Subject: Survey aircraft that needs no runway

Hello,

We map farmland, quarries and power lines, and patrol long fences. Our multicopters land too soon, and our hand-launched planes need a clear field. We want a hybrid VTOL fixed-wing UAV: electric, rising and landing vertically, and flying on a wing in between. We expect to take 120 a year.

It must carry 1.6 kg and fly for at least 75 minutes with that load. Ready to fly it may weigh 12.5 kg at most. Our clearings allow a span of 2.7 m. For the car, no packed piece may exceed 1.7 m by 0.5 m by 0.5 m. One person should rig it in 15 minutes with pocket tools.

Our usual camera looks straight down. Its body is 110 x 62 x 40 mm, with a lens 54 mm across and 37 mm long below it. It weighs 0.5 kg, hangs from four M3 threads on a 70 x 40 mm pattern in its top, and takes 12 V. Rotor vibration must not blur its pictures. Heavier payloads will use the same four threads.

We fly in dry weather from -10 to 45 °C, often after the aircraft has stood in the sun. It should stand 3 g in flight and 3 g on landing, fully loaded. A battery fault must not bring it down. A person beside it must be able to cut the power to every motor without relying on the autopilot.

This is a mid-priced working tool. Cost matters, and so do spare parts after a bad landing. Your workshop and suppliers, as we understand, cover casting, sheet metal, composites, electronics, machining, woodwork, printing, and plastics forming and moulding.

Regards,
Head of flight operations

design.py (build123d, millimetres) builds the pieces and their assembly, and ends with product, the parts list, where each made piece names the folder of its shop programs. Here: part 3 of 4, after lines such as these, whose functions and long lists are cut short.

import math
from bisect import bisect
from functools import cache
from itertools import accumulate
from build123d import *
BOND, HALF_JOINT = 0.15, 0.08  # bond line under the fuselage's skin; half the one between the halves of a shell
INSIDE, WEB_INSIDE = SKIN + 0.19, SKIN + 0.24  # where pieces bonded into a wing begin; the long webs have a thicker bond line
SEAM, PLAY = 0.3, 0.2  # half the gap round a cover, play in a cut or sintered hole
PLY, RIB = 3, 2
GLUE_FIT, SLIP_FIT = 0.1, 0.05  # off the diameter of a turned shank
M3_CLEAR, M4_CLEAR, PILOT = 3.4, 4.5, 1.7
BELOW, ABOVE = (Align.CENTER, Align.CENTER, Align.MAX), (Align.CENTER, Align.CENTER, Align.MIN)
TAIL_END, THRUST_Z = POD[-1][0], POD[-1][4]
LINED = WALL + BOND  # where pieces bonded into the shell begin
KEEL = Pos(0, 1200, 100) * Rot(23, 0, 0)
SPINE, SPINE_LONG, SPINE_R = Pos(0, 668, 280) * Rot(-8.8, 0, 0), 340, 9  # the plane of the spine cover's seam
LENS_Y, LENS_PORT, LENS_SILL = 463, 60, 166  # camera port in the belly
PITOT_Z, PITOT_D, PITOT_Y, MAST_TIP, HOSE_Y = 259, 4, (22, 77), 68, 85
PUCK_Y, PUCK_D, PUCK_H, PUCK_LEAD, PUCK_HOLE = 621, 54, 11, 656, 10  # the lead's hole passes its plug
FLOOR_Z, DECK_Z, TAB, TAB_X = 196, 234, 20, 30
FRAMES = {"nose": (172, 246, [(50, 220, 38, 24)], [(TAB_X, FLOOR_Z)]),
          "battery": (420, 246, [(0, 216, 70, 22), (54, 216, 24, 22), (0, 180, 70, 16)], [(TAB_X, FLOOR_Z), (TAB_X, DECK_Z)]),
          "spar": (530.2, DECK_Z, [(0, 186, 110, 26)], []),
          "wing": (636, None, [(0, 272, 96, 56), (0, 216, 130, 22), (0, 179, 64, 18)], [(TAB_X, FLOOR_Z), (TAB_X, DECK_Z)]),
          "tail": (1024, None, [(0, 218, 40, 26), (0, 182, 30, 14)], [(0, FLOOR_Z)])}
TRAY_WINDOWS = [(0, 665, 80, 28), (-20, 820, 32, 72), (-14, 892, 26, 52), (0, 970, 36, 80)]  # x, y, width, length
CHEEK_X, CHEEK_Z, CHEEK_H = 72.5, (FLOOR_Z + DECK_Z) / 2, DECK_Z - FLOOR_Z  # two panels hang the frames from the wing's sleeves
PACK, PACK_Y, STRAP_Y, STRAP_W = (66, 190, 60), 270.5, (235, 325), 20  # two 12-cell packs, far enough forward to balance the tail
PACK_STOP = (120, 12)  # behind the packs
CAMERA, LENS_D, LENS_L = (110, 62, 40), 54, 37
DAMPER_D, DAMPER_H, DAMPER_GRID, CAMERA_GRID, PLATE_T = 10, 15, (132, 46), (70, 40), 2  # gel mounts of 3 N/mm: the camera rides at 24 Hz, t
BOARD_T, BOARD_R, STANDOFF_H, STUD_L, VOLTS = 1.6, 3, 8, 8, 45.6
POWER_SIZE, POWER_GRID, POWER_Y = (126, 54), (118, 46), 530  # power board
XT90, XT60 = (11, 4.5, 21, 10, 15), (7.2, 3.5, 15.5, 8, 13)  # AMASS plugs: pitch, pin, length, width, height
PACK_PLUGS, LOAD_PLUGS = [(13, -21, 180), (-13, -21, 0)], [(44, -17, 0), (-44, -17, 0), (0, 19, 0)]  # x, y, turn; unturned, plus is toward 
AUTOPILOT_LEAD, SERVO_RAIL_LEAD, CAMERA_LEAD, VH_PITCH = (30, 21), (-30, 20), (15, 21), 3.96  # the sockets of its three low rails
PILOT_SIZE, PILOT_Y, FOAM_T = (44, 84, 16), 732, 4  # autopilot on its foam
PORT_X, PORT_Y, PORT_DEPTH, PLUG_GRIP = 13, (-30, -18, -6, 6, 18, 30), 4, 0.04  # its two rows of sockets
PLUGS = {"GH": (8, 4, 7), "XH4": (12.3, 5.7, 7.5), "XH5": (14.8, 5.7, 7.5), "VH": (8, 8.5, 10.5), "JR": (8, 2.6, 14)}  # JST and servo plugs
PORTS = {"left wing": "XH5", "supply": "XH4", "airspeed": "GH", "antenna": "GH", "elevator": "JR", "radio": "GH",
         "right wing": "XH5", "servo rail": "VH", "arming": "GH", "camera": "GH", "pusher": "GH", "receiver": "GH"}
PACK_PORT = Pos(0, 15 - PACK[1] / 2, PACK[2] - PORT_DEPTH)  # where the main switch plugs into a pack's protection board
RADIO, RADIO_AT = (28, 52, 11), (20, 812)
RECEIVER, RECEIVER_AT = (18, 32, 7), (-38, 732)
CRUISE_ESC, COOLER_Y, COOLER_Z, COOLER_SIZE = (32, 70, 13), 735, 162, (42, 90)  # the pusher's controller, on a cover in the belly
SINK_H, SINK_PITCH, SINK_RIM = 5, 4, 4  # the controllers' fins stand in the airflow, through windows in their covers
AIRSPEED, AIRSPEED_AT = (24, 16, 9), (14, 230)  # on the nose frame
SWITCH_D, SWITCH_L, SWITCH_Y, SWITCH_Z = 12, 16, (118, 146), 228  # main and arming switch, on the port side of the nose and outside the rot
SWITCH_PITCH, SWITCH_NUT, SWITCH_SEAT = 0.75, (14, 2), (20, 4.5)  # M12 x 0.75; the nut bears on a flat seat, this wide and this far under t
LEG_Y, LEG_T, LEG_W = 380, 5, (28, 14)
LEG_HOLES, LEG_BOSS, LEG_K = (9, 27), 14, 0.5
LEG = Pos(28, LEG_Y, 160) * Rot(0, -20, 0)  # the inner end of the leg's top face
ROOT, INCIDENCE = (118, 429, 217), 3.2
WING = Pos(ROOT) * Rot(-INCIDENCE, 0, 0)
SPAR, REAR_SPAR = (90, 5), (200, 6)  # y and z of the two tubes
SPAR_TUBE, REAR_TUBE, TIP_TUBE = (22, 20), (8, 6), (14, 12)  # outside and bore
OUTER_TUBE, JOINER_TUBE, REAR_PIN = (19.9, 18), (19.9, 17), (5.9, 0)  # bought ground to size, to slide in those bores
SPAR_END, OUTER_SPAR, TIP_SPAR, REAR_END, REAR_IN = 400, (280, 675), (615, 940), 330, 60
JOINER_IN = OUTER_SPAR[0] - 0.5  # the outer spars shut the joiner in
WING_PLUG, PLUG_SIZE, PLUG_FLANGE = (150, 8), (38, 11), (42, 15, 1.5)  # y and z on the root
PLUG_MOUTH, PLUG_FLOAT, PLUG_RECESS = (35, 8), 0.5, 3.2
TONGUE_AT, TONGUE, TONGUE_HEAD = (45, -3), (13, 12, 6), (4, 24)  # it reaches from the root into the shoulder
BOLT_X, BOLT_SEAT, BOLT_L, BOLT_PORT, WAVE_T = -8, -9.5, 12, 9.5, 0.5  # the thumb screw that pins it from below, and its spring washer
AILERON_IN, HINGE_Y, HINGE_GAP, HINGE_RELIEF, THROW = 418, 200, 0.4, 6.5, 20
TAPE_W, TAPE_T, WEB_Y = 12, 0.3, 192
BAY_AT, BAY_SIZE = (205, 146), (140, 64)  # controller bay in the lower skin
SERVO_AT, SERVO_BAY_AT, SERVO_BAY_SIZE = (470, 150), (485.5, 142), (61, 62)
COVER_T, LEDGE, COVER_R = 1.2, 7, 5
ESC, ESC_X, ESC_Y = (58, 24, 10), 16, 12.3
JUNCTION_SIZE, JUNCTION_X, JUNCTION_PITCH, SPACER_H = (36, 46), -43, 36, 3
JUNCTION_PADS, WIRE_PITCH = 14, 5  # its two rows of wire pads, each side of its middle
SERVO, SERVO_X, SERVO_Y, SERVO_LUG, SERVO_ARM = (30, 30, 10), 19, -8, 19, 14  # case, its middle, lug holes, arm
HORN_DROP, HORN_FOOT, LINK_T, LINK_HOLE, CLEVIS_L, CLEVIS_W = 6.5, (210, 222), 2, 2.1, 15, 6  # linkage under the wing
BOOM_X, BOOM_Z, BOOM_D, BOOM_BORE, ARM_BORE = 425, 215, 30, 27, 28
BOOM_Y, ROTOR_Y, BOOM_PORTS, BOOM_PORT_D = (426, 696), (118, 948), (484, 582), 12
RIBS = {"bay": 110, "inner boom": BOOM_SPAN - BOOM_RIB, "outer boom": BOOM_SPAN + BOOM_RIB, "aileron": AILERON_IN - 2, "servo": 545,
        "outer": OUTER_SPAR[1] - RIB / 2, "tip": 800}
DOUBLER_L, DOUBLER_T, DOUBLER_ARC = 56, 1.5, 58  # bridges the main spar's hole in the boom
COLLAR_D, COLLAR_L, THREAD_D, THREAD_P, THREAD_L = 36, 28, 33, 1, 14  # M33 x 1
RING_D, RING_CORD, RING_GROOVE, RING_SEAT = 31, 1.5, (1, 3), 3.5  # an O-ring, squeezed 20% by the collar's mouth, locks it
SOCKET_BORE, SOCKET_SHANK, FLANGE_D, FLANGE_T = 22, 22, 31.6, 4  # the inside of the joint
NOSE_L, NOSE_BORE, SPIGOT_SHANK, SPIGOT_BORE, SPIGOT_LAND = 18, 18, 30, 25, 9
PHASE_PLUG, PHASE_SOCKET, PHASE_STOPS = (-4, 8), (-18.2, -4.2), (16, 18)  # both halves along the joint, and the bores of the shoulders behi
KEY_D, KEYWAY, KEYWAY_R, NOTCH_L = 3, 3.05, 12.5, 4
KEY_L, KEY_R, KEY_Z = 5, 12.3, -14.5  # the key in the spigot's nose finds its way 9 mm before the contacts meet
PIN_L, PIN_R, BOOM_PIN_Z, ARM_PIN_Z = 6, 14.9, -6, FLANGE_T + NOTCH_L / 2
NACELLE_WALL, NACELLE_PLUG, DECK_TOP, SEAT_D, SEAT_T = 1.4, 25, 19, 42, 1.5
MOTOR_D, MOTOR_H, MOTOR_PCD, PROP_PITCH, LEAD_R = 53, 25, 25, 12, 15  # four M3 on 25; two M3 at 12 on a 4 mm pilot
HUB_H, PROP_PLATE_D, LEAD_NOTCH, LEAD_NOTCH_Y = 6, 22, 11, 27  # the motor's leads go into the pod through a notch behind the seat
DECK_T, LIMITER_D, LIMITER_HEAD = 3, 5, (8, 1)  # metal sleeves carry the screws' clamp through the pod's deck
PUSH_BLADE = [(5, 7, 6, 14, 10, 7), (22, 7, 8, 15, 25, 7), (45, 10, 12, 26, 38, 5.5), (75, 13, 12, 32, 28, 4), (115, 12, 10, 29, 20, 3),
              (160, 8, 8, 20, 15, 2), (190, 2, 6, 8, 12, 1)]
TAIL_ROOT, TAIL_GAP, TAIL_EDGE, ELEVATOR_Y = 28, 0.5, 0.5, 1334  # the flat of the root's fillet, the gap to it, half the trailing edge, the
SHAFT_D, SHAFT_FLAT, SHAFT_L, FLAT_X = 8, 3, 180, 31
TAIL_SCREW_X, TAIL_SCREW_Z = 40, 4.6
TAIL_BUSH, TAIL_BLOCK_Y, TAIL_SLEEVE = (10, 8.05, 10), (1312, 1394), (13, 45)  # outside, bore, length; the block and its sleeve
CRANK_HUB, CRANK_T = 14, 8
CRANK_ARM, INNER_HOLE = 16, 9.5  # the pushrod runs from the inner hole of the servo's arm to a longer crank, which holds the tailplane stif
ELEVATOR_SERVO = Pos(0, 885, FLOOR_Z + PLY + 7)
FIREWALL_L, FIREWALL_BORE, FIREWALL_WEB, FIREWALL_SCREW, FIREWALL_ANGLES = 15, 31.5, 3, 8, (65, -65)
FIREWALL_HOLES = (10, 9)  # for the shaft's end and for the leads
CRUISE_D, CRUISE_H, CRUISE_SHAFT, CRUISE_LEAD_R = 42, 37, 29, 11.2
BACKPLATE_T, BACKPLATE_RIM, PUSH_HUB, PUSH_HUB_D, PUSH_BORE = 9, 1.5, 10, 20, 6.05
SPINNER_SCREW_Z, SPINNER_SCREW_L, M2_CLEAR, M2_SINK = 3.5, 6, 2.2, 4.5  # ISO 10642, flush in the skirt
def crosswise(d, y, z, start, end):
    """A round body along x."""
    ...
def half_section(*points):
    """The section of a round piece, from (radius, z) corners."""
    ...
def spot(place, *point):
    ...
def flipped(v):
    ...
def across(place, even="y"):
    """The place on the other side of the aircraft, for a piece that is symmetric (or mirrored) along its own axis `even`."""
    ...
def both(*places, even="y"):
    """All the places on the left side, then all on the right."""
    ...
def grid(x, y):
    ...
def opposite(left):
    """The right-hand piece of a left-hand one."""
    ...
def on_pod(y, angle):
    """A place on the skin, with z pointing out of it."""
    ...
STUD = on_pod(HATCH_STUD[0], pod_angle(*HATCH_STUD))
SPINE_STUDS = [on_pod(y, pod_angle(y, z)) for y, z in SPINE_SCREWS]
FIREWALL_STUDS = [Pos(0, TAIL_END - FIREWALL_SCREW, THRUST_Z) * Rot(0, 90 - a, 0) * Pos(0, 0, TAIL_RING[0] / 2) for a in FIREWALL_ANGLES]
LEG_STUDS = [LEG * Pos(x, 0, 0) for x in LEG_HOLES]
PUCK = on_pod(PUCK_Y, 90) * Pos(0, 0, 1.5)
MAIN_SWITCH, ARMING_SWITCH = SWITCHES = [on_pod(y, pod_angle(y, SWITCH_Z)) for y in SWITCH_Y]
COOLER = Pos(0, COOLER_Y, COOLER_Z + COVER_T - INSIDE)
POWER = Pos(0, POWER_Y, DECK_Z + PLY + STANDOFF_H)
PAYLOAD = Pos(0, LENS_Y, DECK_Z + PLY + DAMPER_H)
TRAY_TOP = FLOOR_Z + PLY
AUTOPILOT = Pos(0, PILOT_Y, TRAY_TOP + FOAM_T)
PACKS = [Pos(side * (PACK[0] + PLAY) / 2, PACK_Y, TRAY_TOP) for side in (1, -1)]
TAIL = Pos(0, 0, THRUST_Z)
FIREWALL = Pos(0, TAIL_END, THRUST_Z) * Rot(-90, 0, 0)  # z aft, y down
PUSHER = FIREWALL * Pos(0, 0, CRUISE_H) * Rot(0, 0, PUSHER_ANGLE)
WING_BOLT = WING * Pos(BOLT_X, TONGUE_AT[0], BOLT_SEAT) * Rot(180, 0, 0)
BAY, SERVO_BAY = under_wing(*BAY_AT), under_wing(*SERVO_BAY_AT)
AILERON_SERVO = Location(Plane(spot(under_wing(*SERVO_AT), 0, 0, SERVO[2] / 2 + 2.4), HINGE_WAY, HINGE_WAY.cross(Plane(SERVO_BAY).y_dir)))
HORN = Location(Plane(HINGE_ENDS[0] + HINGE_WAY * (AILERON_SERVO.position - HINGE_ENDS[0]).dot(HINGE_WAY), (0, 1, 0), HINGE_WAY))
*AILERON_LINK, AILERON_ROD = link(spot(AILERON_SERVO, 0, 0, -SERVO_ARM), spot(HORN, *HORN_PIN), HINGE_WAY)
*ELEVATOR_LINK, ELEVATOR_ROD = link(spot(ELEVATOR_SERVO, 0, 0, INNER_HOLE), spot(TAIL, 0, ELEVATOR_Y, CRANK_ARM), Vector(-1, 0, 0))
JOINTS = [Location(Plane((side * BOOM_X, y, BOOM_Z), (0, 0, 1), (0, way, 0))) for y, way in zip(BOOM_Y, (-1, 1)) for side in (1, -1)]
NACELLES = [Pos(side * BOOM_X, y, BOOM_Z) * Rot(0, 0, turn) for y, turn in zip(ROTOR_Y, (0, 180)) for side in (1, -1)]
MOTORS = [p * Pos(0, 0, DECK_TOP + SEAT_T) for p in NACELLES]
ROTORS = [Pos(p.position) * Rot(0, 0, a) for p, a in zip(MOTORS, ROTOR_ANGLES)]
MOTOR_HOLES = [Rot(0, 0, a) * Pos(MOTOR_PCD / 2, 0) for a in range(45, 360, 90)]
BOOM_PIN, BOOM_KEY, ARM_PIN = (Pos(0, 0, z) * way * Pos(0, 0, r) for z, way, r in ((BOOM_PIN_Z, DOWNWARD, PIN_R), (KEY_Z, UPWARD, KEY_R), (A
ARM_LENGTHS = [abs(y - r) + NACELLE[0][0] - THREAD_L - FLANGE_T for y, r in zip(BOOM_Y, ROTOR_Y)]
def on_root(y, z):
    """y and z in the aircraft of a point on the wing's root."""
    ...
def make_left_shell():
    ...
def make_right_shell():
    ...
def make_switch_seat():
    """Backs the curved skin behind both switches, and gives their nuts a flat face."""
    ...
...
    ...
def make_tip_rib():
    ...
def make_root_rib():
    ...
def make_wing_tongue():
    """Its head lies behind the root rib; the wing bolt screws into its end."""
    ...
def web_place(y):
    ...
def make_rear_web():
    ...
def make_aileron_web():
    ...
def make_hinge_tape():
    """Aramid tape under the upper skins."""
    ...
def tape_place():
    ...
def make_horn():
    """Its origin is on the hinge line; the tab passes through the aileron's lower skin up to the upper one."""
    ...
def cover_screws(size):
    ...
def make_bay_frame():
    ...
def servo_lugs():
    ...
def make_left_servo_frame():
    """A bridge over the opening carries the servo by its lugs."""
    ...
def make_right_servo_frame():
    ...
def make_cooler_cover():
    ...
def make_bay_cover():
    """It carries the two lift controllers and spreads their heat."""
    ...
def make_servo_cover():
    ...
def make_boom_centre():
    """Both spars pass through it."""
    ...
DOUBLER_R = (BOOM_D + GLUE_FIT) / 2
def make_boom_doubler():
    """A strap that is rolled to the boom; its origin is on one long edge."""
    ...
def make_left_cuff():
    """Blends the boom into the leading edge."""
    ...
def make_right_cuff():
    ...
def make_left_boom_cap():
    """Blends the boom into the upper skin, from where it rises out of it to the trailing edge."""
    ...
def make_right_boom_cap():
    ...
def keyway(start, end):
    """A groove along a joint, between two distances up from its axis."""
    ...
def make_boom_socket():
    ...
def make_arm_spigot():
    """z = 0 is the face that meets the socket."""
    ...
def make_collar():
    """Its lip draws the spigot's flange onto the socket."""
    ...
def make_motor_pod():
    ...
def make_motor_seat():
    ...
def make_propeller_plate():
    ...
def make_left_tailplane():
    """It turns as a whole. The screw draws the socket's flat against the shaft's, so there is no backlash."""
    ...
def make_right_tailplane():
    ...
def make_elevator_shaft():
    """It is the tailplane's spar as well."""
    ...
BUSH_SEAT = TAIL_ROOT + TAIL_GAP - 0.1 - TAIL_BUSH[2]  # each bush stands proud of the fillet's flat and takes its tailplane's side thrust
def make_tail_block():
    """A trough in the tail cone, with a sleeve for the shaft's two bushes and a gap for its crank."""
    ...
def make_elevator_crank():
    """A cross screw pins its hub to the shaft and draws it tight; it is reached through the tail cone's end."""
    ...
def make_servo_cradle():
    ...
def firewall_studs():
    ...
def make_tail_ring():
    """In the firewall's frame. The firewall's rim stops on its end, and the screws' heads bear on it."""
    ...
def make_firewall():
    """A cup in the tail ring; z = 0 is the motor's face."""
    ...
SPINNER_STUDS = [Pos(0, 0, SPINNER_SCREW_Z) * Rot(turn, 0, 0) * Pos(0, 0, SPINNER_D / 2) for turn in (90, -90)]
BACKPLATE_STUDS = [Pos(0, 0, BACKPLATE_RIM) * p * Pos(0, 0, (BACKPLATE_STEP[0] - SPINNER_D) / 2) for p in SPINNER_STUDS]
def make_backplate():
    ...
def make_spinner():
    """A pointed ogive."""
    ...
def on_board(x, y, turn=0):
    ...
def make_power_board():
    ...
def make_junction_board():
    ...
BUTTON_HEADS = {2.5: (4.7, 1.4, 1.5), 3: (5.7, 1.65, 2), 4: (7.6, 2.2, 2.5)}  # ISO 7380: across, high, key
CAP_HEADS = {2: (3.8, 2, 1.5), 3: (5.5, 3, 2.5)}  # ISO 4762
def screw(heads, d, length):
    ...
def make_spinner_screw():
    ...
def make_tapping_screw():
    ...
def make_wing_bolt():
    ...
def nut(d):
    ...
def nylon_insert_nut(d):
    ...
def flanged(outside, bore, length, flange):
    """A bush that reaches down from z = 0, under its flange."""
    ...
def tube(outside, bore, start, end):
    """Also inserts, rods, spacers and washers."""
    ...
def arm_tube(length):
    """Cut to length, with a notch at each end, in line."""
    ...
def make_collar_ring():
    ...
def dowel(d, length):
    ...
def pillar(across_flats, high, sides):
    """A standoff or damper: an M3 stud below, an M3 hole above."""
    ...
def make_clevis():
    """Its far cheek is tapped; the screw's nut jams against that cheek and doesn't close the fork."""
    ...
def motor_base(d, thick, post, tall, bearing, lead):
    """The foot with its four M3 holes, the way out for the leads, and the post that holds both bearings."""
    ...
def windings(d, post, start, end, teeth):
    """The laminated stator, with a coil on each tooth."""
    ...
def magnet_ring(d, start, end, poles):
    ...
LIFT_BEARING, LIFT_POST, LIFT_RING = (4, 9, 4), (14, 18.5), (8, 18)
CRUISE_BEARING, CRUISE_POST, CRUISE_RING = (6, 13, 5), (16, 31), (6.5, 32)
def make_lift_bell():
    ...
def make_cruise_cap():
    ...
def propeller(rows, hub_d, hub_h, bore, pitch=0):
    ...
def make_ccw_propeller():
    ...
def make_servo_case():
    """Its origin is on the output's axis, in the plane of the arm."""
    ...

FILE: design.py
def make_servo_arm():
    with BuildPart() as part:
        with BuildSketch(Plane.YZ):
            Circle(4)
            Polygon((-3.5, -1), (-2.5, -SERVO_ARM), (2.5, -SERVO_ARM), (3.5, -1), align=None)
            with Locations((0, -SERVO_ARM)):
                Circle(2.6)
            with Locations((0, -SERVO_ARM), (0, -INNER_HOLE)):
                Circle(LINK_HOLE / 2, mode=Mode.SUBTRACT)
        extrude(amount=LINK_T / 2, both=True)
        add([crosswise(8, 0, 0, 0, 3.9), crosswise(4.94, 0, 0, 0, 9.9)])
    return part.part


# ---------------------------------------------------------------- bought: supply, avionics, plugs
def casing(size, radius=2):
    with BuildPart() as part:
        with BuildSketch():
            RectangleRounded(*size[:2], radius)
        extrude(amount=size[2])
        chamfer(part.edges().group_by(Axis.Z)[-1], 0.6)
    return part.part


def controller(size):
    """A motor controller that stands on its heat sink; the fins run with the airflow."""
    wide, long = (s - 2 * SINK_RIM for s in size[:2])
    with BuildPart() as part:
        add(casing(size))
        with GridLocations(SINK_PITCH, 0, (wide - 1) // SINK_PITCH + 1, 1):
            Box(1, long, SINK_H, align=BELOW)
    return part.part


def port(kind, place):
    """The socket of a plug, which grips it a little."""
    long, wide, high = PLUGS[kind]
    return place * Solid.make_box(long, wide - PLUG_GRIP, high, Plane((-long / 2, (PLUG_GRIP - wide) / 2, 0)))


def make_battery_pack():
    with BuildPart() as part:
        add(casing(PACK, 5))
        add(port("GH", PACK_PORT), mode=Mode.SUBTRACT)
    return part.part


def make_battery_strap():
    with BuildPart() as part:
        with BuildSketch(Plane.XZ):
            with Locations((0, (PACK[2] - PLY) / 2)):
                RectangleRounded(2 * PACK[0] + 2.8, PACK[2] + PLY + 2.4, 1.5)
                Rectangle(2 * PACK[0] + 0.4, PACK[2] + PLY, mode=Mode.SUBTRACT)
        extrude(amount=STRAP_W / 2, both=True)
    return part.part


def make_camera():
    with BuildPart() as part:
        with BuildSketch():
            RectangleRounded(*CAMERA[:2], 8)
        extrude(amount=-CAMERA[2])
        Cylinder(LENS_D / 2, CAMERA[2] + LENS_L, align=BELOW)
        with Locations((0, 0, -CAMERA[2] - LENS_L)):
            Hole(LENS_D / 2 - 6, 2)
        with GridLocations(*CAMERA_GRID, 2, 2):
            Hole(1.5, 5.5)
        add(port("GH", Pos(0, 0, -PORT_DEPTH)), mode=Mode.SUBTRACT)
    return part.part


def pilot_ports():
    return dict(zip(PORTS, (Pos(side * PORT_X, y, PILOT_SIZE[2] - PORT_DEPTH) for side in (1, -1) for y in PORT_Y)))


def pilot_plugs(kind):
    return [AUTOPILOT * place for name, place in pilot_ports().items() if PORTS[name] == kind]


def make_autopilot():
    with BuildPart() as part:
        add(casing(PILOT_SIZE, 4))
        add([port(PORTS[name], place) for name, place in pilot_ports().items()], mode=Mode.SUBTRACT)
    return part.part


def lead_plug(kind):
    _, wide, high = PLUGS[kind]
    with BuildPart() as part:
        Box(*PLUGS[kind], align=ABOVE)
        with Locations((0, wide / 2, high)):
            Box(4, 2, 2.5, align=BELOW)
    return part.part


def make_radio():
    with BuildPart() as part:
        add(casing(RADIO))
        with Locations((-6, RADIO[1] / 2 - 8, RADIO[2])):
            Cone(3.5, 2.5, 48, align=ABOVE)
    return part.part


def make_switch():
    """Its threaded barrel passes the skin; the bezel bears outside."""
    with BuildPart() as part:
        barrel = SWITCH_D / 2
        revolve(half_section((0, -SWITCH_L), (barrel - 0.5, -SWITCH_L), (barrel, 0.5 - SWITCH_L), (barrel, 0), (7.5, 0), (7.5, 1), (6.5, 1.8), (4.2, 1.8), (4.2, 2.6), (0, 2.6)), Axis.Z)
    return part.part


def make_antenna():
    with BuildPart() as part:
        Cylinder(PUCK_D / 2, PUCK_H, align=ABOVE)
        fillet(part.edges().group_by(Axis.Z)[-1], 6)
        fillet(part.edges().group_by(Axis.Z)[0], 3)
    return part.part


def make_antenna_boot():
    with BuildPart() as part:
        with BuildSketch(Plane.XZ.offset(-PUCK_D / 2)):
            with Locations((0, 3.8)):
                Circle(4.5)
        with BuildSketch(Plane.XZ.offset(-PUCK_D / 2 - 13)):
            with Locations((0, 2.5)):
                Circle(3)
        loft()
    return part.part


def keyed(length, width):
    """The outline of an AMASS XT plug: the two corners at its minus end, -x, are cut off, so it goes in one way only."""
    with BuildSketch() as sketch:
        Rectangle(length, width)
        chamfer(sketch.vertices().group_by(Axis.X)[0], width / 4)
    return sketch.sketch


def power_socket(size):
    pitch, pin, length, width, high = size
    with BuildPart() as part:
        extrude(keyed(length, width), high)
        extrude(Pos(0, 0, high) * keyed(length - 1.6, width - 1.6), -8, mode=Mode.SUBTRACT)
        with Locations((pitch / 2, 0, -3), (-pitch / 2, 0, -3)):
            Cylinder(pin / 2, high + 2, align=ABOVE)
    return part.part


def power_plug(size):
    """z = 0 is the socket's rim."""
    pitch, pin, length, width, _ = size
    with BuildPart() as part:
        extrude(keyed(length, width), 8)
        extrude(keyed(length - 1.8, width - 1.8), -7.8)
        with Locations((pitch / 2, 0, -8), (-pitch / 2, 0, -8)):
            Hole(pin / 2, 7.5)
    return part.part


def make_wing_plug():
    """Two power contacts and five signal contacts, which float with the nose; z points into the wing."""
    with BuildPart() as part:
        Box(*PLUG_SIZE, 12, align=ABOVE)
        Box(*PLUG_FLANGE, align=BELOW)
        extrude(keyed(*(size - 2 * PLUG_FLOAT for size in PLUG_MOUTH)), -8 - PLUG_FLANGE[2])
        chamfer(part.edges().group_by(Axis.Z)[0], 1)
    return part.part


def make_wing_socket():
    with BuildPart() as part:
        with Locations((0, 0, -PLUG_RECESS)):
            Box(*PLUG_SIZE, 12, align=BELOW)
            Box(*PLUG_FLANGE, align=ABOVE)
        extrude(keyed(*PLUG_MOUTH), -8 - PLUG_FLANGE[2] - PLAY, mode=Mode.SUBTRACT)
    return part.part


def make_phase_plug():
    """The spigot's key runs in its keyway."""
    with BuildPart() as part:
        add(tube(NOSE_BORE - GLUE_FIT, 0, *PHASE_PLUG))
        add(keyway(KEY_R - KEY_L - PLAY, NOSE_BORE), mode=Mode.SUBTRACT)
        with Locations((0, 0, PHASE_PLUG[0])):
            with PolarLocations(4.5, 3):
                Cylinder(1.75, 7, align=BELOW)
        chamfer(part.edges().group_by(Axis.Z)[0], 0.7)
    return part.part


def make_phase_socket():
    """The boom's dowel runs in its keyway."""
    with BuildPart() as part:
        add(tube(SOCKET_BORE - GLUE_FIT, 0, *PHASE_SOCKET))
        add(keyway(PIN_L + PLAY - PIN_R, -SOCKET_BORE), mode=Mode.SUBTRACT)
        with Locations((0, 0, PHASE_SOCKET[1])):
            with PolarLocations(4.5, 3):
                CounterSinkHole(1.8, 2.3, 7.3, 90)
    return part.part


# ---------------------------------------------------------------- wiring
def wires(points, d, colours, side=(1, 0, 0), pitch=0):
    """Wires side by side along a route of straight runs, with its corners rounded. side: the way in which they lie at the start."""
    points = [Vector(p) for p in points]
    ways = [(b - a).normalized() for a, b in zip(points, points[1:])]
    out = []
    for k, colour in enumerate(colours):
        aside = Vector(side) * ((k - (len(colours) - 1) / 2) * (pitch or d + 0.1))
        route = [(points[0] + aside, ways[0])]
        for corner, before, after in zip(points[1:], ways, ways[1:]):
            mitre = aside - before * (aside.dot(before + after) / before.dot(before + after))
            reach = 3.6 * d * math.tan(math.radians(before.get_angle(after)) / 2)
            route += [(corner + mitre - before * reach, before), (corner + mitre + after * reach, after)]
            aside = mitre - after * mitre.dot(after)
        route.append((points[-1] + aside, ways[-1]))
        out.append({"d": d, "finish": f"{colour} rubber", "through": [["airframe", list(p), list(w)] for p, w in route]})
    return out


def mirrored(cables):
    return [{**c, "through": [[body, list(flipped(Vector(p))), list(flipped(Vector(w)))] for body, p, w in c["through"]]} for c in cables]


def harness():
    pair, phases, lead, ribbon = ("red", "black"), ("red", "yellow", "black"), ("grey",), ("brown", "red", "orange")
    bay, aft = WING * BAY, Plane(WING).y_dir
    pads, plug_y, plug_z = INSIDE + SPACER_H + BOARD_T + 1.6, *on_root(*WING_PLUG)
    esc_in, esc_out, feed, outlet = ESC_X - ESC[0] / 2, ESC_X + ESC[0] / 2, JUNCTION_X - JUNCTION_PADS, JUNCTION_X + JUNCTION_PADS
    pack_x, pack_end, root = PACK[0] / 2, PACK_Y + PACK[1] / 2, ROOT[0] - PLUG_RECESS - 12
    front_port, rear_port = ((BOOM_X, y, BOOM_Z) for y in BOOM_PORTS)
    socket_back = [spot(JOINTS[k], 0, 0, PHASE_SOCKET[0]) for k in (0, 2)]

    def plug_top(at, size):
        return spot(on_board(*at), 0, 0, size[-1] + 8)

    def from_board(at, height):
        foot = on_board(*at).position
        return foot, (foot.X, foot.Y, height)

    def to_plug(place, kind, height):
        """The last two points of a lead that ends in a plug."""
        top = spot(place, 0, 0, PLUGS[kind][2])
        return (top.X, top.Y, height), top

    def to_port(name, height):
        return to_plug(AUTOPILOT * pilot_ports()[name], PORTS[name], height)

    pack_plug, wing_plug, cruise_plug = plug_top(PACK_PLUGS[0], XT90), plug_top(LOAD_PLUGS[0], XT60), plug_top(LOAD_PLUGS[2], XT60)

    def one_side(hand):
        """As it lies on the left (hand 1), or before it is mirrored to the right (-1). The wings' plugs and junction boards aren't mirrored:
        plus, the red wire, is toward +x at both XT60, so it lies ahead in the left wing and aft in the right."""
        signal_y = plug_y + 8 * hand
        return [
            *wires([pack_plug, pack_plug + (0, 0, 26), (20, 450, 296), (pack_x, 395, 253), (pack_x, pack_end, 253)], 4.5, pair, pitch=XT90[0]),
            *wires([wing_plug, wing_plug + (0, 0, 18), (wing_plug.X - 5, plug_y, wing_plug.Z + 18), (66, plug_y, wing_plug.Z + 18), (66, plug_y, plug_z), (root, plug_y, plug_z)],
                   3, pair, (-hand, 0, 0), XT60[0]),
            *wires([(root, signal_y, plug_z), (24, signal_y, plug_z), (24, 600, 252), *to_port("left wing", 252)], 3, lead),
            *wires([spot(WING, 12, *WING_PLUG), spot(WING, 115, 147, 6), spot(bay, -72, 0, pads), spot(bay, feed, 0, pads)], 3, pair + lead, aft * hand, WIRE_PITCH),
            *(w for y in (-ESC_Y, ESC_Y) for w in wires([spot(bay, outlet, y, pads), spot(bay, esc_in, y, pads)], 2.4, pair + lead, aft * hand, WIRE_PITCH)),
            *wires([spot(bay, esc_out, -ESC_Y, pads), spot(bay, esc_out + 14, -ESC_Y, pads), spot(WING, 264, 103, 19), spot(WING, 264, 78, 19),
                    (ROOT[0] + 264, *front_port[1:]), front_port, socket_back[0]], 2.4, phases, aft),
            *wires([spot(bay, esc_out, ESC_Y, pads), spot(bay, esc_out + 10, ESC_Y, pads), Vector(rear_port) - (26, 0, 1.5), Vector(rear_port) - (0, 0, 1.5),
                    (BOOM_X, 626, BOOM_Z + 5), (BOOM_X, 660, BOOM_Z), socket_back[1]], 2.4, phases, aft),
            *(w for k in (0, 2) for w in wires([spot(JOINTS[k], 0, 0, PHASE_PLUG[1]), spot(NACELLES[k], 0, 38, 0), spot(MOTORS[k], 0, 23, 2.5),
                                                spot(MOTORS[k], 0, LEAD_R - 3, 2.5)], 2.4, phases)),
            *wires([spot(WING * AILERON_SERVO, 8, SERVO_Y - SERVO[1] / 2, 2), spot(WING, 478, 115, 5), spot(WING, 448, 115, 6), spot(WING, 425, 140, 7),
                    Vector(rear_port) + (40, 0, 3), Vector(rear_port) + (-26, 0, 3), spot(bay, esc_out, 0, 14), spot(bay, esc_in - 3, 0, 14), spot(bay, outlet, 0, pads)], 1, ribbon)]

    esc_front, esc_rear, esc_z = COOLER_Y - CRUISE_ESC[1] / 2, COOLER_Y + CRUISE_ESC[1] / 2, COOLER_Z + 10
    nose, window, lead_z = FRAMES["nose"][0] - 5, TRAY_WINDOWS[0][1], THRUST_Z - CRUISE_LEAD_R
    servo_lead = spot(ELEVATOR_SERVO, 28, SERVO_Y - SERVO[1] / 2, 2)
    antenna = spot(on_pod(PUCK_LEAD, 90), 0, 0, 1.5), spot(on_pod(PUCK_LEAD, 90), 0, 0, -30)

    def along_the_side(z):
        return (69.5, nose, z), (76, 420, z), (76, 595, z), (36, 625, z)

    def from_switch(place, x=0):
        return spot(place, x, 0, -SWITCH_L), spot(place, x, 0, -SWITCH_L - 12)

    return one_side(1) + mirrored(one_side(-1)) + [
        *wires([cruise_plug, cruise_plug + (0, 0, 16), (0, window, 270), (0, window, esc_z), (0, esc_front, esc_z)], 3, pair, (-1, 0, 0), XT60[0]),
        *wires([(0, esc_rear, esc_z), (0, esc_rear + 30, esc_z), (0, 1009, 182), (0, 1300, lead_z), (0, TAIL_END + 7, lead_z)], 2.4, phases),
        *wires([(-10, esc_front, esc_z), (-10, window + 8, esc_z), (-24, window + 8, 244), *to_port("pusher", 244)], 2, lead),
        *wires([servo_lead, servo_lead - (0, 12, 0), (30, 830, 232), *to_port("elevator", 242)], 1, ribbon),
        *wires([(RADIO_AT[0], RADIO_AT[1] - 18, TRAY_TOP + RADIO[2]), (RADIO_AT[0], RADIO_AT[1] - 18, 232), *to_port("radio", 232)], 2, lead),
        *wires([(RECEIVER_AT[0], RECEIVER_AT[1] + 10, TRAY_TOP + RECEIVER[2]), (RECEIVER_AT[0], RECEIVER_AT[1] + 10, 232), *to_port("receiver", 232)], 2, lead),
        *wires([*antenna, (8, 700, 288), *to_port("antenna", 280)], 3, ("black",)),
        *wires([*from_board(AUTOPILOT_LEAD, 264), *to_port("supply", 264)], 3, lead),
        *wires([*from_board(SERVO_RAIL_LEAD, 264), *to_port("servo rail", 264)], 2, pair, (-1, 0, 0), VH_PITCH),
        *wires([*from_board(CAMERA_LEAD, 276), (0, POWER_Y - 4, 276), (2, LENS_Y, 276), spot(PAYLOAD, 2, 0, 3)], 2.5, ("black",)),
        *wires([spot(PAYLOAD, -2, 0, 3), (-2, LENS_Y, 305), (-12, 620, 285), *to_port("camera", 276)], 2, lead),
        *wires([(AIRSPEED_AT[0], nose, AIRSPEED_AT[1] + AIRSPEED[1] / 2), (AIRSPEED_AT[0], nose, 259), *along_the_side(259), *to_port("airspeed", 259)], 2, lead),
        *wires([*from_switch(ARMING_SWITCH), (48, nose, 256), *along_the_side(256), *to_port("arming", 256)], 2, lead),
        *(w for pack, x in zip(PACKS, (2, -2)) for w in wires([*from_switch(MAIN_SWITCH, x), (pack.position.X, 165, 273), *to_plug(pack * PACK_PORT, "GH", 273)], 2, ("red",))),
        *wires([(0, PITOT_Y[1], PITOT_Z), (0, 110, PITOT_Z), (AIRSPEED_AT[0], nose - 20, AIRSPEED_AT[1]), (AIRSPEED_AT[0], nose + 5 - AIRSPEED[2], AIRSPEED_AT[1])], 3, ("white",))]


# ---------------------------------------------------------------- the product
def copies(name, *numbers):
    return [f"{name}-{n}" for n in numbers or (1,)]


def run_of(name, count, batch=1):
    """The batch-th set of `count` copies."""
    return copies(name, *range(count * (batch - 1) + 1, count * batch + 1))


def put(names, way=None, travel=30):
    names = [names] if isinstance(names, str) else names
    return {"put": names, "from": list(way), "travel": travel} if way else {"put": names}


def drive_in(names, places, travel=20):
    """Screws or inserts, each along its own axis."""
    return [put(n, Plane(p).z_dir, travel) for n, p in zip(names, places)]


def thread(d, pitch, start, end, male=False):
    return {"male": male, "d": d, "pitch": pitch, "from": list(start), "to": list(end)}


def made(material, finish, *names, **more):
    return {n: {"folder": n.lower().replace(" ", "_"), "material": material, "finish": finish, **more} for n in names}


def unit(name, material, finish, grams, **more):
    return {"bought": name, "material": material, "finish": finish, "grams": grams, **more}


def carbon(size, length, finish="black plastic", note=""):
    name = f"carbon fibre tube {size[0]} x {size[1]} x {length:.0f}" if size[1] else f"carbon fibre rod {size[0]} x {length:.0f}"
    return unit(name + note, "carbon fibre", finish, round(1.55e-3 * math.pi / 4 * (size[0] ** 2 - size[1] ** 2) * length, 1))


if __name__ == "__main__":
    X, Y, Z = Vector(1, 0, 0), Vector(0, 1, 0), Vector(0, 0, 1)
    SPANWISE, OVER, TURNED = Rot(0, 90, 0), Rot(180, 0, 0), Rot(0, 0, 180)
    RIGHT_WING = across(WING, "x")
    bay, servo_bay, servo = WING * BAY, WING * SERVO_BAY, WING * AILERON_SERVO
    cover_face = Pos(0, 0, INSIDE - COVER_T) * OVER
    hatch_studs, spine_studs, leg_studs, firewall_screws = both(STUD), both(*SPINE_STUDS), both(*LEG_STUDS), both(*FIREWALL_STUDS)
    leg_screws = [p * Pos(0, 0, -LEG_T) * OVER for p in leg_studs]
    dampers = [Pos(0, LENS_Y, DECK_Z + PLY) * p for p in grid(*DAMPER_GRID)]
    standoffs = [Pos(0, POWER_Y, DECK_Z + PLY) * p for p in grid(*POWER_GRID)]
    junction_posts = both(*(bay * Pos(JUNCTION_X, side * JUNCTION_PITCH / 2) for side in (1, -1)))
    cover_studs = both(*(b * p * Pos(0, 0, -COVER_T) * OVER for b, size in ((bay, BAY_SIZE), (servo_bay, SERVO_BAY_SIZE)) for p in cover_screws(size)))
    cooler_studs = [COOLER * p * Pos(0, 0, -COVER_T) * OVER for p in cover_screws(COOLER_SIZE)]
    servo_screws = both(*(servo * p * Pos(0, 0, -1) * OVER for p in servo_lugs())) + [ELEVATOR_SERVO * p * Pos(0, 0, 1) for p in servo_lugs()]
    clevises = both(*(WING * p for p in AILERON_LINK)) + ELEVATOR_LINK
    forks = both(*(WING * p for p in AILERON_LINK), even="z") + ELEVATOR_LINK
    clevis_screws = [p * Pos(CLEVIS_W / 2, 0, 0) * SPANWISE for p in clevises]
    wing_joint = WING * Pos(0, *WING_PLUG) * Location(Plane.YZ)
    wing_joints = [wing_joint * TURNED, across(wing_joint)]  # plus lies ahead on the left and aft on the right
    motor_screws = [p * h * Pos(0, 0, DECK_TOP - DECK_T) * OVER for p in NACELLES for h in MOTOR_HOLES]
    boom_keys = [p * Pos(0, 0, THREAD_L) * BOOM_KEY for p in JOINTS]
    dowels = [q for p in JOINTS for q in (p * BOOM_PIN, p * Pos(0, 0, THREAD_L) * ARM_PIN)]
    port_bushes = both(*(Pos(BOOM_X, y, BOOM_Z) * Rot(0, turn, 0) for y in BOOM_PORTS for turn in (90, -90)))
    switch_nuts = [p * Pos(0, 0, -SWITCH_SEAT[1]) * OVER for p in SWITCHES]
    spinner_screws = [PUSHER * Pos(0, 0, BACKPLATE_RIM) * p for p in SPINNER_STUDS]
    nose_face = frame_place("nose") * Pos(0, 0, PLY / 2)
    sleeve_l, push_tube = 2 * ROOT[0] - 1, round(ELEVATOR_ROD) - 40

    button = cache(lambda d, length: screw(BUTTON_HEADS, d, length))
    cap = cache(lambda d, length: screw(CAP_HEADS, d, length))
    piece = cache(lambda make, *sizes: make(*sizes))

    assembly = Compound(children=[
        Location() * make_left_shell(),  # Left shell-1
        Location() * make_right_shell(),  # Right shell-1
        Location() * make_front_hatch(),  # Front hatch-1
        SPINE * make_spine_cover(),  # Spine cover-1
        Location() * make_front_coaming(),  # Front coaming-1
        Location() * make_rear_coaming(),  # Rear coaming-1
        Location() * make_spine_coaming(),  # Spine coaming-1
        Location() * make_hatch_tongue(),  # Hatch tongue-1
        Location() * make_front_strip(),  # Front strip-1
        Location() * make_middle_strip(),  # Middle strip-1
        Location() * make_rear_strip(),  # Rear strip-1
        Location() * make_cone_liner(),  # Cone liner-1
        *[p * piece(longeron, "upper") for p in both(longeron_place("upper"), even="z")],  # Upper longeron
        *[p * piece(longeron, "lower") for p in both(longeron_place("lower"), even="z")],  # Lower longeron
        *[p * button(4, 8) for p in hatch_studs],  # Hatch stud
        *[p * button(3, 6) for p in spine_studs],  # Spine screw
        *[p * Pos(0, 0, -LINED - 0.15) * piece(tube, 4, 3, -4, 0) for p in spine_studs],  # M3 insert
        *[p * Pos(0, 0, -LINED - 0.15) * piece(tube, 5, 4, -6, 0) for p in hatch_studs],  # M4 insert
        *[p * Pos(0, 0, LEG_BOSS) * piece(flanged, 5, 4, 6, (9, 1)) for p in leg_studs],  # Leg insert
        frame_place("nose") * make_nose_frame(),  # Nose frame-1
        frame_place("battery") * make_battery_frame(),  # Battery frame-1
        frame_place("spar") * make_spar_frame(),  # Spar frame-1
        frame_place("wing") * make_wing_frame(),  # Wing frame-1
        frame_place("tail") * make_tail_frame(),  # Tail frame-1
        *[Location(Plane.YZ.offset(side * CHEEK_X)) * piece(make_spar_cheek) for side in (1, -1)],  # Spar cheek
        Pos(0, 0, FLOOR_Z + PLY / 2) * make_battery_floor(),  # Battery floor-1
        Pos(0, PACK_Y + (PACK[1] + PACK_STOP[1] + 1) / 2, TRAY_TOP) * make_pack_stop(),  # Pack stop-1
        Pos(0, 0, DECK_Z + PLY / 2) * make_mid_deck(),  # Mid deck-1
        Pos(0, 0, FLOOR_Z + PLY / 2) * make_avionics_tray(),  # Avionics tray-1
        Location() * make_gear_beam(),  # Gear beam-1
        Location() * make_leg_saddle(),  # Leg saddle-1
        *[p * piece(make_leg) for p in both(LEG)],  # Leg
        *[p * piece(make_leg_shoe) for p in both(FOOT)],  # Leg shoe
        *[p * button(4, 20) for p in leg_screws],  # Leg screw
        Location() * make_upper_fin(),  # Upper fin-1
        KEEL * make_ventral_fin(),  # Ventral fin-1
        Location() * make_pitot_mast(),  # Pitot mast-1
        Pos(0, PITOT_Y[0], PITOT_Z) * Rot(-90, 0, 0) * tube(PITOT_D, 1.5, 0, PITOT_Y[1] - PITOT_Y[0]),  # Pitot tube-1
        Location() * make_antenna_pad(),  # Antenna pad-1
        PUCK * make_antenna(),  # Antenna-1
        PUCK * make_antenna_boot(),  # Antenna boot-1
        on_pod(PUCK_LEAD, 90) * Pos(0, 0, BOND) * flanged(PUCK_HOLE - GLUE_FIT, 3.2, 3, (13, 0.8)),  # Antenna grommet-1

        *[p * piece(make_battery_pack) for p in PACKS],  # Battery pack
        *[Pos(0, y, TRAY_TOP) * piece(make_battery_strap) for y in STRAP_Y],  # Battery strap
        *[p * piece(pillar, DAMPER_D, DAMPER_H, 0) for p in dampers],  # Damper
        *[p * piece(pillar, 5.5, STANDOFF_H, 6) for p in standoffs],  # Standoff
        *[p * Pos(0, 0, -PLY) * OVER * piece(nylon_insert_nut, 3) for p in dampers + standoffs],  # Deck nut
        PAYLOAD * make_payload_plate(),  # Payload plate-1
        PAYLOAD * make_camera(),  # Camera-1
        *[PAYLOAD * p * Pos(0, 0, PLATE_T) * button(3, 6) for p in grid(*CAMERA_GRID) + grid(*DAMPER_GRID)],  # Payload screw
        POWER * make_power_board(),  # Power board-1
        *[POWER * p * Pos(0, 0, BOARD_T) * button(3, 6) for p in grid(*POWER_GRID)],  # Board screw
        *[on_board(*at) * piece(power_socket, XT90) for at in PACK_PLUGS],  # Pack socket
        *[on_board(*at) * Pos(0, 0, XT90[-1]) * piece(power_plug, XT90) for at in PACK_PLUGS],  # Pack plug
        *[on_board(*at) * piece(power_socket, XT60) for at in LOAD_PLUGS],  # Load socket
        *[on_board(*at) * Pos(0, 0, XT60[-1]) * piece(power_plug, XT60) for at in LOAD_PLUGS],  # Load plug
        AUTOPILOT * Pos(0, 0, -FOAM_T) * make_autopilot_pad(),  # Autopilot pad-1
        AUTOPILOT * make_autopilot(),  # Autopilot-1
        *[p * piece(lead_plug, "GH") for p in [*pilot_plugs("GH"), PAYLOAD * Pos(0, 0, -PORT_DEPTH), *(q * PACK_PORT for q in PACKS)]],  # Signal plug
        *[p * piece(lead_plug, "XH5") for p in pilot_plugs("XH5")],  # Wing lead plug
        pilot_plugs("XH4")[0] * lead_plug("XH4"),  # Supply plug-1
        pilot_plugs("VH")[0] * lead_plug("VH"),  # Rail plug-1
        pilot_plugs("JR")[0] * lead_plug("JR"),  # Servo plug-1
        Pos(*RADIO_AT, TRAY_TOP) * make_radio(),  # Telemetry radio-1
        Pos(*RECEIVER_AT, TRAY_TOP) * casing(RECEIVER),  # Receiver-1
        COOLER * Pos(0, 0, INSIDE - COVER_T / 2) * make_cooler_cover(),  # Cooler cover-1
        COOLER * Pos(0, 0, INSIDE) * controller(CRUISE_ESC),  # Cruise controller-1
        *[p * piece(make_tapping_screw) for p in cooler_studs],  # Cooler screw
        nose_face * Pos(*AIRSPEED_AT) * casing(AIRSPEED),  # Airspeed sensor-1
        MAIN_SWITCH * make_switch(),  # Main switch-1
        ARMING_SWITCH * make_switch(),  # Arming switch-1
        Location() * make_switch_seat(),  # Switch seat-1
        *[p * piece(nut, SWITCH_D) for p in switch_nuts],  # Switch nut

        WING * make_left_shoulder(),  # Left shoulder-1
        RIGHT_WING * make_right_shoulder(),  # Right shoulder-1
        WING * Pos(-ROOT[0], *SPAR) * SPANWISE * tube(*SPAR_TUBE, -sleeve_l / 2, sleeve_l / 2),  # Main sleeve-1
        WING * Pos(-ROOT[0], *REAR_SPAR) * SPANWISE * tube(*REAR_TUBE, -sleeve_l / 2, sleeve_l / 2),  # Rear sleeve-1

        WING * Pos(-ROOT[0], *SPAR) * SPANWISE * tube(*JOINER_TUBE, -ROOT[0] - JOINER_IN, ROOT[0] + JOINER_IN),  # Wing joiner-1
        WING * Pos(-ROOT[0], *REAR_SPAR) * SPANWISE * tube(*REAR_PIN, -ROOT[0] - REAR_IN, ROOT[0] + REAR_IN),  # Incidence pin-1
        *[p * piece(make_wing_socket) for p in wing_joints],  # Wing socket
        *[p * piece(make_wing_plug) for p in wing_joints],  # Wing plug
        *[p * piece(make_wing_bolt) for p in both(WING_BOLT * Pos(0, 0, WAVE_T))],  # Wing bolt
        *[p * piece(tube, 9, 4.3, 0, WAVE_T) for p in both(WING_BOLT)],  # Wave washer
        *[p * piece(make_wing_tongue) for p in both(WING * Pos(0, *TONGUE_AT))],  # Wing tongue
        WING * make_left_upper_skin(),  # Left upper skin-1
        RIGHT_WING * make_right_upper_skin(),  # Right upper skin-1
        WING * make_left_inner_skin(),  # Left inner skin-1
        RIGHT_WING * make_right_inner_skin(),  # Right inner skin-1
        WING * make_left_outer_skin(),  # Left outer skin-1
        RIGHT_WING * make_right_outer_skin(),  # Right outer skin-1
        WING * make_left_tip(),  # Left tip-1
        RIGHT_WING * make_right_tip(),  # Right tip-1
        WING * make_left_inner_nose(),  # Left inner nose-1
        RIGHT_WING * make_right_inner_nose(),  # Right inner nose-1
        WING * make_left_middle_nose(),  # Left middle nose-1
        RIGHT_WING * make_right_middle_nose(),  # Right middle nose-1
        WING * make_left_outer_nose(),  # Left outer nose-1
        RIGHT_WING * make_right_outer_nose(),  # Right outer nose-1
        *[p * piece(tube, *SPAR_TUBE, 0, SPAR_END) for p in both(WING * Pos(0, *SPAR) * SPANWISE)],  # Main spar
        *[p * piece(tube, *OUTER_TUBE, *OUTER_SPAR) for p in both(WING * Pos(0, *SPAR) * SPANWISE)],  # Outer spar
        *[p * piece(make_spar_bush) for p in both(WING * Pos(OUTER_SPAR[1], *SPAR) * SPANWISE)],  # Spar bush
        *[p * piece(tube, *TIP_TUBE, *TIP_SPAR) for p in both(WING * Pos(0, *SPAR) * SPANWISE)],  # Tip spar
        *[p * piece(tube, *REAR_TUBE, 0, REAR_END) for p in both(WING * Pos(0, *REAR_SPAR) * SPANWISE)],  # Rear spar
        *[p * piece(make_root_rib) for p in both(rib_place(RIB / 2), even="z")],  # Root rib
        *[p * piece(make_bay_rib) for p in both(rib_place(RIBS["bay"]), even="z")],  # Bay rib
        *[p * piece(make_inner_boom_rib) for p in both(rib_place(RIBS["inner boom"]), even="z")],  # Inner boom rib
        *[p * piece(make_outer_boom_rib) for p in both(rib_place(RIBS["outer boom"]), even="z")],  # Outer boom rib
        *[p * piece(make_aileron_rib) for p in both(rib_place(RIBS["aileron"]), even="z")],  # Aileron rib
        *[p * piece(make_servo_rib) for p in both(rib_place(RIBS["servo"]), even="z")],  # Servo rib
        *[p * piece(make_outer_rib) for p in both(rib_place(RIBS["outer"]), even="z")],  # Outer rib
        *[p * piece(make_tip_rib) for p in both(rib_place(RIBS["tip"]), even="z")],  # Tip rib
        *[p * piece(make_rear_web) for p in both(web_place(WEB_Y), even="z")],  # Rear web
        *[p * piece(make_bay_frame) for p in both(bay)],  # Bay frame
        *[p * piece(make_bay_cover) for p in both(bay * Pos(0, 0, INSIDE - COVER_T / 2))],  # Bay cover
        *[p * piece(controller, ESC) for p in both(*(bay * Pos(ESC_X, side * ESC_Y, INSIDE) for side in (-1, 1)))],  # Lift controller
        *[p * piece(make_junction_board) for p in both(bay * Pos(JUNCTION_X, 0, INSIDE + SPACER_H))],  # Junction board
        *[p * Pos(0, 0, INSIDE) * piece(tube, 6, 3.2, 0, SPACER_H) for p in junction_posts],  # Board spacer
        *[p * cover_face * button(3, 12) for p in junction_posts],  # Junction screw
        *[p * Pos(0, 0, INSIDE + SPACER_H + BOARD_T) * piece(nylon_insert_nut, 3) for p in junction_posts],  # Junction nut
        servo_bay * make_left_servo_frame(),  # Left servo frame-1
        across(servo_bay, "x") * make_right_servo_frame(),  # Right servo frame-1
        *[p * piece(make_servo_cover) for p in both(servo_bay * Pos(0, 0, INSIDE - COVER_T / 2), even="z")],  # Servo cover
        *[p * piece(make_tapping_screw) for p in cover_studs],  # Cover screw

        WING * make_left_aileron_top(),  # Left aileron top-1
        RIGHT_WING * make_right_aileron_top(),  # Right aileron top-1
        WING * make_left_aileron_bottom(),  # Left aileron bottom-1
        RIGHT_WING * make_right_aileron_bottom(),  # Right aileron bottom-1
        *[p * piece(make_aileron_web) for p in both(web_place(HINGE_Y + HINGE_RELIEF + RIB / 2), even="z")],  # Aileron web
        *[p * piece(make_hinge_tape) for p in both(tape_place())],  # Hinge tape
        *[p * piece(make_horn) for p in both(WING * HORN, even="z")],  # Horn
        *[p * piece(make_servo_case) for p in both(servo, even="z") + [ELEVATOR_SERVO]],  # Servo case
        *[p * piece(make_servo_arm) for p in both(servo) + [ELEVATOR_SERVO * OVER]],  # Servo arm
        *[p * piece(make_tapping_screw) for p in servo_screws],  # Servo screw
        *[p * piece(make_clevis) for p in forks],  # Clevis
        *[p * Pos(0, CLEVIS_L, 0) * Rot(-90, 0, 0) * piece(nut, 2) for p in forks],  # Lock nut
        *[p * cap(2, 8) for p in clevis_screws],  # Clevis screw
        *[p * Pos(0, 0, -CLEVIS_W) * OVER * piece(nut, 2) for p in clevis_screws],  # Clevis nut
        *[p * piece(tube, 2, 0, -30, 0) for p in both(WING * AILERON_LINK[0] * Pos(0, AILERON_ROD / 2 - 15, 0) * Rot(90, 0, 0))],  # Aileron rod

        *[Pos(side * BOOM_X, BOOM_Y[0], BOOM_Z) * piece(make_boom_centre) for side in (1, -1)],  # Boom centre
        *[p * piece(make_boom_doubler) for p in both(Pos(BOOM_X, on_root(*SPAR)[0], BOOM_Z) * Rot(0, -DOUBLER_ARC / 2, 0) * Pos(0, 0, DOUBLER_R))],  # Boom doubler
        Pos(BOOM_X, 0, BOOM_Z) * make_left_cuff(),  # Left cuff-1
        Pos(-BOOM_X, 0, BOOM_Z) * make_right_cuff(),  # Right cuff-1
        Pos(BOOM_X, 0, BOOM_Z) * make_left_boom_cap(),  # Left boom cap-1
        Pos(-BOOM_X, 0, BOOM_Z) * make_right_boom_cap(),  # Right boom cap-1
        *[p * piece(tube, BOOM_PORT_D - GLUE_FIT, BOOM_PORT_D - 1.5, BOOM_D / 2 - 3.5, BOOM_D / 2) for p in port_bushes],  # Port bush
        *[p * piece(make_boom_socket) for p in JOINTS],  # Boom socket
        *[p * Pos(0, 0, sum(RING_GROOVE) / 2) * piece(make_collar_ring) for p in JOINTS],  # Collar ring
        *[p * OVER * piece(dowel, KEY_D, KEY_L) for p in boom_keys],  # Boom key
        *[p * OVER * piece(dowel, KEY_D, PIN_L) for p in dowels],  # Boom dowel
        *[p * piece(make_phase_socket) for p in JOINTS],  # Phase socket
        *[p * piece(make_phase_plug) for p in JOINTS],  # Phase plug
        *[p * Pos(0, 0, THREAD_L) * piece(make_arm_spigot) for p in JOINTS],  # Arm spigot
        *[p * piece(make_collar) for p in JOINTS],  # Collar
        *[p * Pos(0, 0, THREAD_L + FLANGE_T) * piece(arm_tube, ARM_LENGTHS[0]) for p in JOINTS[:2]],  # Front arm
        *[p * Pos(0, 0, THREAD_L + FLANGE_T) * piece(arm_tube, ARM_LENGTHS[1]) for p in JOINTS[2:]],  # Rear arm
        *[p * piece(make_motor_pod) for p in NACELLES],  # Motor pod
        *[p * Pos(0, 0, DECK_TOP) * piece(make_motor_seat) for p in NACELLES],  # Motor seat
        *[p * piece(flanged, LIMITER_D, M3_CLEAR, DECK_T, LIMITER_HEAD) for p in motor_screws],  # Limiter
        *[p * Pos(0, 0, LIMITER_HEAD[1]) * cap(3, 10) for p in motor_screws],  # Lift motor screw
        *[p * piece(motor_base, SEAT_D + 2, 5, *LIFT_POST, LIFT_BEARING, LEAD_R) for p in MOTORS],  # Lift motor base
        *[p * piece(windings, MOTOR_D - 7, LIFT_POST[0], LIFT_RING[0] - 2, LIFT_RING[1] + 2, 18) for p in MOTORS],  # Lift motor stator
        *[p * Pos(0, 0, z) * piece(tube, LIFT_BEARING[1], LIFT_BEARING[0], 0, LIFT_BEARING[2]) for p in MOTORS for z in (1, LIFT_POST[1] - LIFT_BEARING[2] - 0.5)],  # Lift motor bearing
        *[p * piece(make_lift_bell) for p in ROTORS],  # Lift motor bell
        *[p * piece(magnet_ring, MOTOR_D, *LIFT_RING, 24) for p in ROTORS],  # Lift motor magnets
        *[ROTORS[k] * Pos(0, 0, MOTOR_H) * make_ccw_propeller() for k in (1, 2)],  # CCW propeller
        *[ROTORS[k] * Pos(0, 0, MOTOR_H) * piece(opposite, make_ccw_propeller()) for k in (0, 3)],  # CW propeller
        *[p * Pos(0, 0, MOTOR_H + HUB_H) * piece(make_propeller_plate) for p in ROTORS],  # Propeller plate
        *[p * Pos(side * PROP_PITCH / 2, 0, MOTOR_H + HUB_H + PLATE_T) * button(3, 12) for p in ROTORS for side in (1, -1)],  # Propeller screw

        Location() * make_tail_block(),  # Tail block-1
        TAIL * make_left_tailplane(),  # Left tailplane-1
        TAIL * make_right_tailplane(),  # Right tailplane-1
        *[p * piece(tube, *TAIL_BUSH[:2], 0, TAIL_BUSH[2]) for p in both(TAIL * Pos(BUSH_SEAT, ELEVATOR_Y) * SPANWISE)],  # Tail bush
        *[p * button(2.5, 8) for p in both(TAIL * Pos(TAIL_SCREW_X, ELEVATOR_Y, TAIL_SCREW_Z))],  # Tailplane screw
        TAIL * Pos(0, ELEVATOR_Y) * make_elevator_shaft(),  # Elevator shaft-1
        TAIL * Pos(0, ELEVATOR_Y) * Location(Plane.YZ) * make_elevator_crank(),  # Elevator crank-1
        TAIL * Pos(0, ELEVATOR_Y + CRANK_HUB / 2) * Rot(-90, 0, 0) * cap(3, 12),  # Crank screw-1
        ELEVATOR_SERVO * make_servo_cradle(),  # Servo cradle-1
        ELEVATOR_LINK[0] * Pos(0, 20, 0) * Rot(-90, 0, 0) * tube(4, 2.05, 0, push_tube),  # Pushrod-1
        *[p * Pos(0, 10, 0) * Rot(90, 0, 0) * piece(tube, 2, 0, -20, 0) for p in ELEVATOR_LINK],  # Pushrod stud
        FIREWALL * make_tail_ring(),  # Tail ring-1
        FIREWALL * make_firewall(),  # Firewall-1
        FIREWALL * Pos(0, CRUISE_LEAD_R) * tube(FIREWALL_HOLES[1] - GLUE_FIT, FIREWALL_HOLES[1] - 1.2, -FIREWALL_WEB, 0),  # Firewall bush-1
        *[p * button(3, 6) for p in firewall_screws],  # Firewall screw
        *[FIREWALL * h * Pos(0, 0, -FIREWALL_WEB) * OVER * cap(3, 8) for h in MOTOR_HOLES],  # Cruise motor screw
        FIREWALL * motor_base(CRUISE_D - 1, 6, *CRUISE_POST, CRUISE_BEARING, CRUISE_LEAD_R),  # Cruise motor base-1
        FIREWALL * windings(CRUISE_D - 7, CRUISE_POST[0], CRUISE_RING[0] + 0.5, CRUISE_RING[1] + 1, 12),  # Cruise motor stator-1
        *[FIREWALL * Pos(0, 0, z) * piece(tube, CRUISE_BEARING[1], CRUISE_BEARING[0], 0, CRUISE_BEARING[2]) for z in (1, CRUISE_POST[1] - CRUISE_BEARING[2] - 0.5)],  # Cruise motor bearing
        PUSHER * Pos(0, 0, -CRUISE_H) * make_cruise_cap(),  # Cruise motor cap-1
        PUSHER * Pos(0, 0, -CRUISE_H) * magnet_ring(CRUISE_D, *CRUISE_RING, 14),  # Cruise motor bell-1
        PUSHER * make_backplate(),  # Backplate-1
        PUSHER * Pos(0, 0, BACKPLATE_T + PUSH_HUB) * OVER * propeller(PUSH_BLADE, PUSH_HUB_D, PUSH_HUB, PUSH_BORE),  # Pusher propeller-1
        PUSHER * Pos(0, 0, BACKPLATE_T + PUSH_HUB) * tube(12, 6.4, 0, 1.6),  # Propeller washer-1
        PUSHER * Pos(0, 0, BACKPLATE_T + PUSH_HUB + 1.6) * nylon_insert_nut(6),  # Propeller nut-1
        PUSHER * Pos(0, 0, BACKPLATE_RIM) * make_spinner(),  # Spinner-1
        *[p * piece(make_spinner_screw) for p in spinner_screws],  # Spinner screw
    ])

    WHITE, BRIGHT = "#f2f2ee paint", "aluminium"
    GROUND, NOTCHED = ", ground outside to h8", ", both ends notched in line"
    LIFT_MOTOR = "brushless outrunner motor 4610, 170 KV, 12S, 25 A, shaft 4"
    CRUISE_MOTOR = "brushless outrunner motor 3522, 230 KV, 12S, 32 A, shaft M6"
    WING_SERVO = "digital wing servo 30 x 30 x 10, metal gears, 7.4 V, 0.75 N m"
    GNSS, ROOT_CONNECTOR, ARM_CONNECTOR = "GNSS antenna and compass 54 mm, 5 V, with lead", "floating blind-mate connector 2 x 50 A + 5 x 3 A", "round connector with keyway, 3 x 30 A"
    SIDES, CORNERS = ("Left", "Right"), ("front left", "front right", "rear left", "rear right")
    WING_RIBS = ["Root rib", "Bay rib", "Inner boom rib", "Outer boom rib", "Aileron rib", "Servo rib", "Outer rib", "Tip rib"]
    BULKHEADS = ["Nose frame", "Battery frame", "Spar frame", "Wing frame", "Tail frame"]
    PILOT_PLUGS = [*run_of("Signal plug", 7), *run_of("Wing lead plug", 2), "Supply plug-1", "Rail plug-1", "Servo plug-1"]
    motor_threads = [thread(3, 0.5, spot(h, 0, 0, 0), spot(h, 0, 0, 5)) for h in MOTOR_HOLES]
    barrel_thread = [thread(SWITCH_D, SWITCH_PITCH, (0, 0, -1), (0, 0, -SWITCH_L), True)]

    def sided(*names):
        return [f"{side} {n}" for n in names for side in SIDES]

    def pillar_threads(high):
        return [thread(3, 0.5, (0, 0, 0), (0, 0, -STUD_L), True), thread(3, 0.5, (0, 0, high), (0, 0, high - 5.5))]

    pieces = {
        **made("PC-ABS", WHITE, "Front hatch", "Spine cover", *sided("shell", "upper skin", "inner skin", "outer skin", "aileron top", "aileron bottom")),
        **made("PA12", WHITE, "Pitot mast", "Antenna pad", "Upper fin", "Ventral fin", "Motor pod", "Rear strip", *sided("tip", "cuff", "boom cap", "tailplane")),
        **made("PA12", "light grey plastic", "Front coaming", "Rear coaming", "Spine coaming", "Hatch tongue", "Gear beam", "Bay frame", "Tail block", "Servo cradle",
               "Front strip", "Middle strip", "Cone liner", "Spar bush", "Switch seat", *sided("shoulder", "servo frame", "inner nose", "middle nose", "outer nose")),
        **made("PA12", "black plastic", "Leg saddle", "Leg shoe"),
        **made("plywood", "plywood", *BULKHEADS, *WING_RIBS[1:], "Battery floor", "Pack stop", "Mid deck", "Avionics tray", "Spar cheek", "Rear web", "Aileron web"),
        **made("aluminium 6061-T6", BRIGHT, "Payload plate", "Motor seat", "Propeller plate", "Horn", "Elevator crank", "Arm spigot", "Boom doubler", "Tail ring", "Spinner"),
        **made("aluminium 6061-T6", BRIGHT, "Backplate", threads=[thread(2, 0.4, p.position, spot(p, 0, 0, 0.5 - SPINNER_SCREW_L)) for p in BACKPLATE_STUDS]),
        **made("aluminium 6061-T6", BRIGHT, "Wing tongue", threads=[thread(4, 0.7, (BOLT_X, 0, -TONGUE[2] / 2), (BOLT_X, 0, TONGUE[2] / 2))]),
        **made("aluminium 5052-H32", BRIGHT, "Root rib"),
        **made("aluminium 5052-H32", WHITE, "Bay cover", "Servo cover", "Cooler cover"),
        **made("aluminium 6061-T6", WHITE, "Boom centre"),
        **made("aluminium 7075-T6", "black paint", "Leg"),
        **made("aluminium 6061-T6", BRIGHT, "Boom socket", threads=[thread(THREAD_D, THREAD_P, (0, 0, THREAD_L), (0, 0, RING_GROOVE[1]), True)]),
        **made("aluminium 6061-T6", "black anodised", "Collar", threads=[thread(THREAD_D, THREAD_P, (0, 0, RING_SEAT), (0, 0, THREAD_L))]),
        **made("aluminium 6061-T6", BRIGHT, "Firewall", threads=[thread(3, 0.5, spot(p, 0, 0, -1.2), spot(p, 0, 0, -5)) for p in firewall_studs()]),
        **made("aluminium 7075-T6", BRIGHT, "Elevator shaft", threads=[
            *(thread(2.5, 0.45, (x, 0, SHAFT_FLAT), (x, 0, -SHAFT_D / 2)) for x in (TAIL_SCREW_X, -TAIL_SCREW_X)), thread(3, 0.5, (0, SHAFT_D / 2, 0), (0, -SHAFT_D / 2, 0))]),
        **made("fabric", "#c8b45a fabric", "Hinge tape", flexible=True),
        **made("foam", "dark grey foam", "Autopilot pad"),
        **made("FR4", "green plastic", "Power board", "Junction board"),
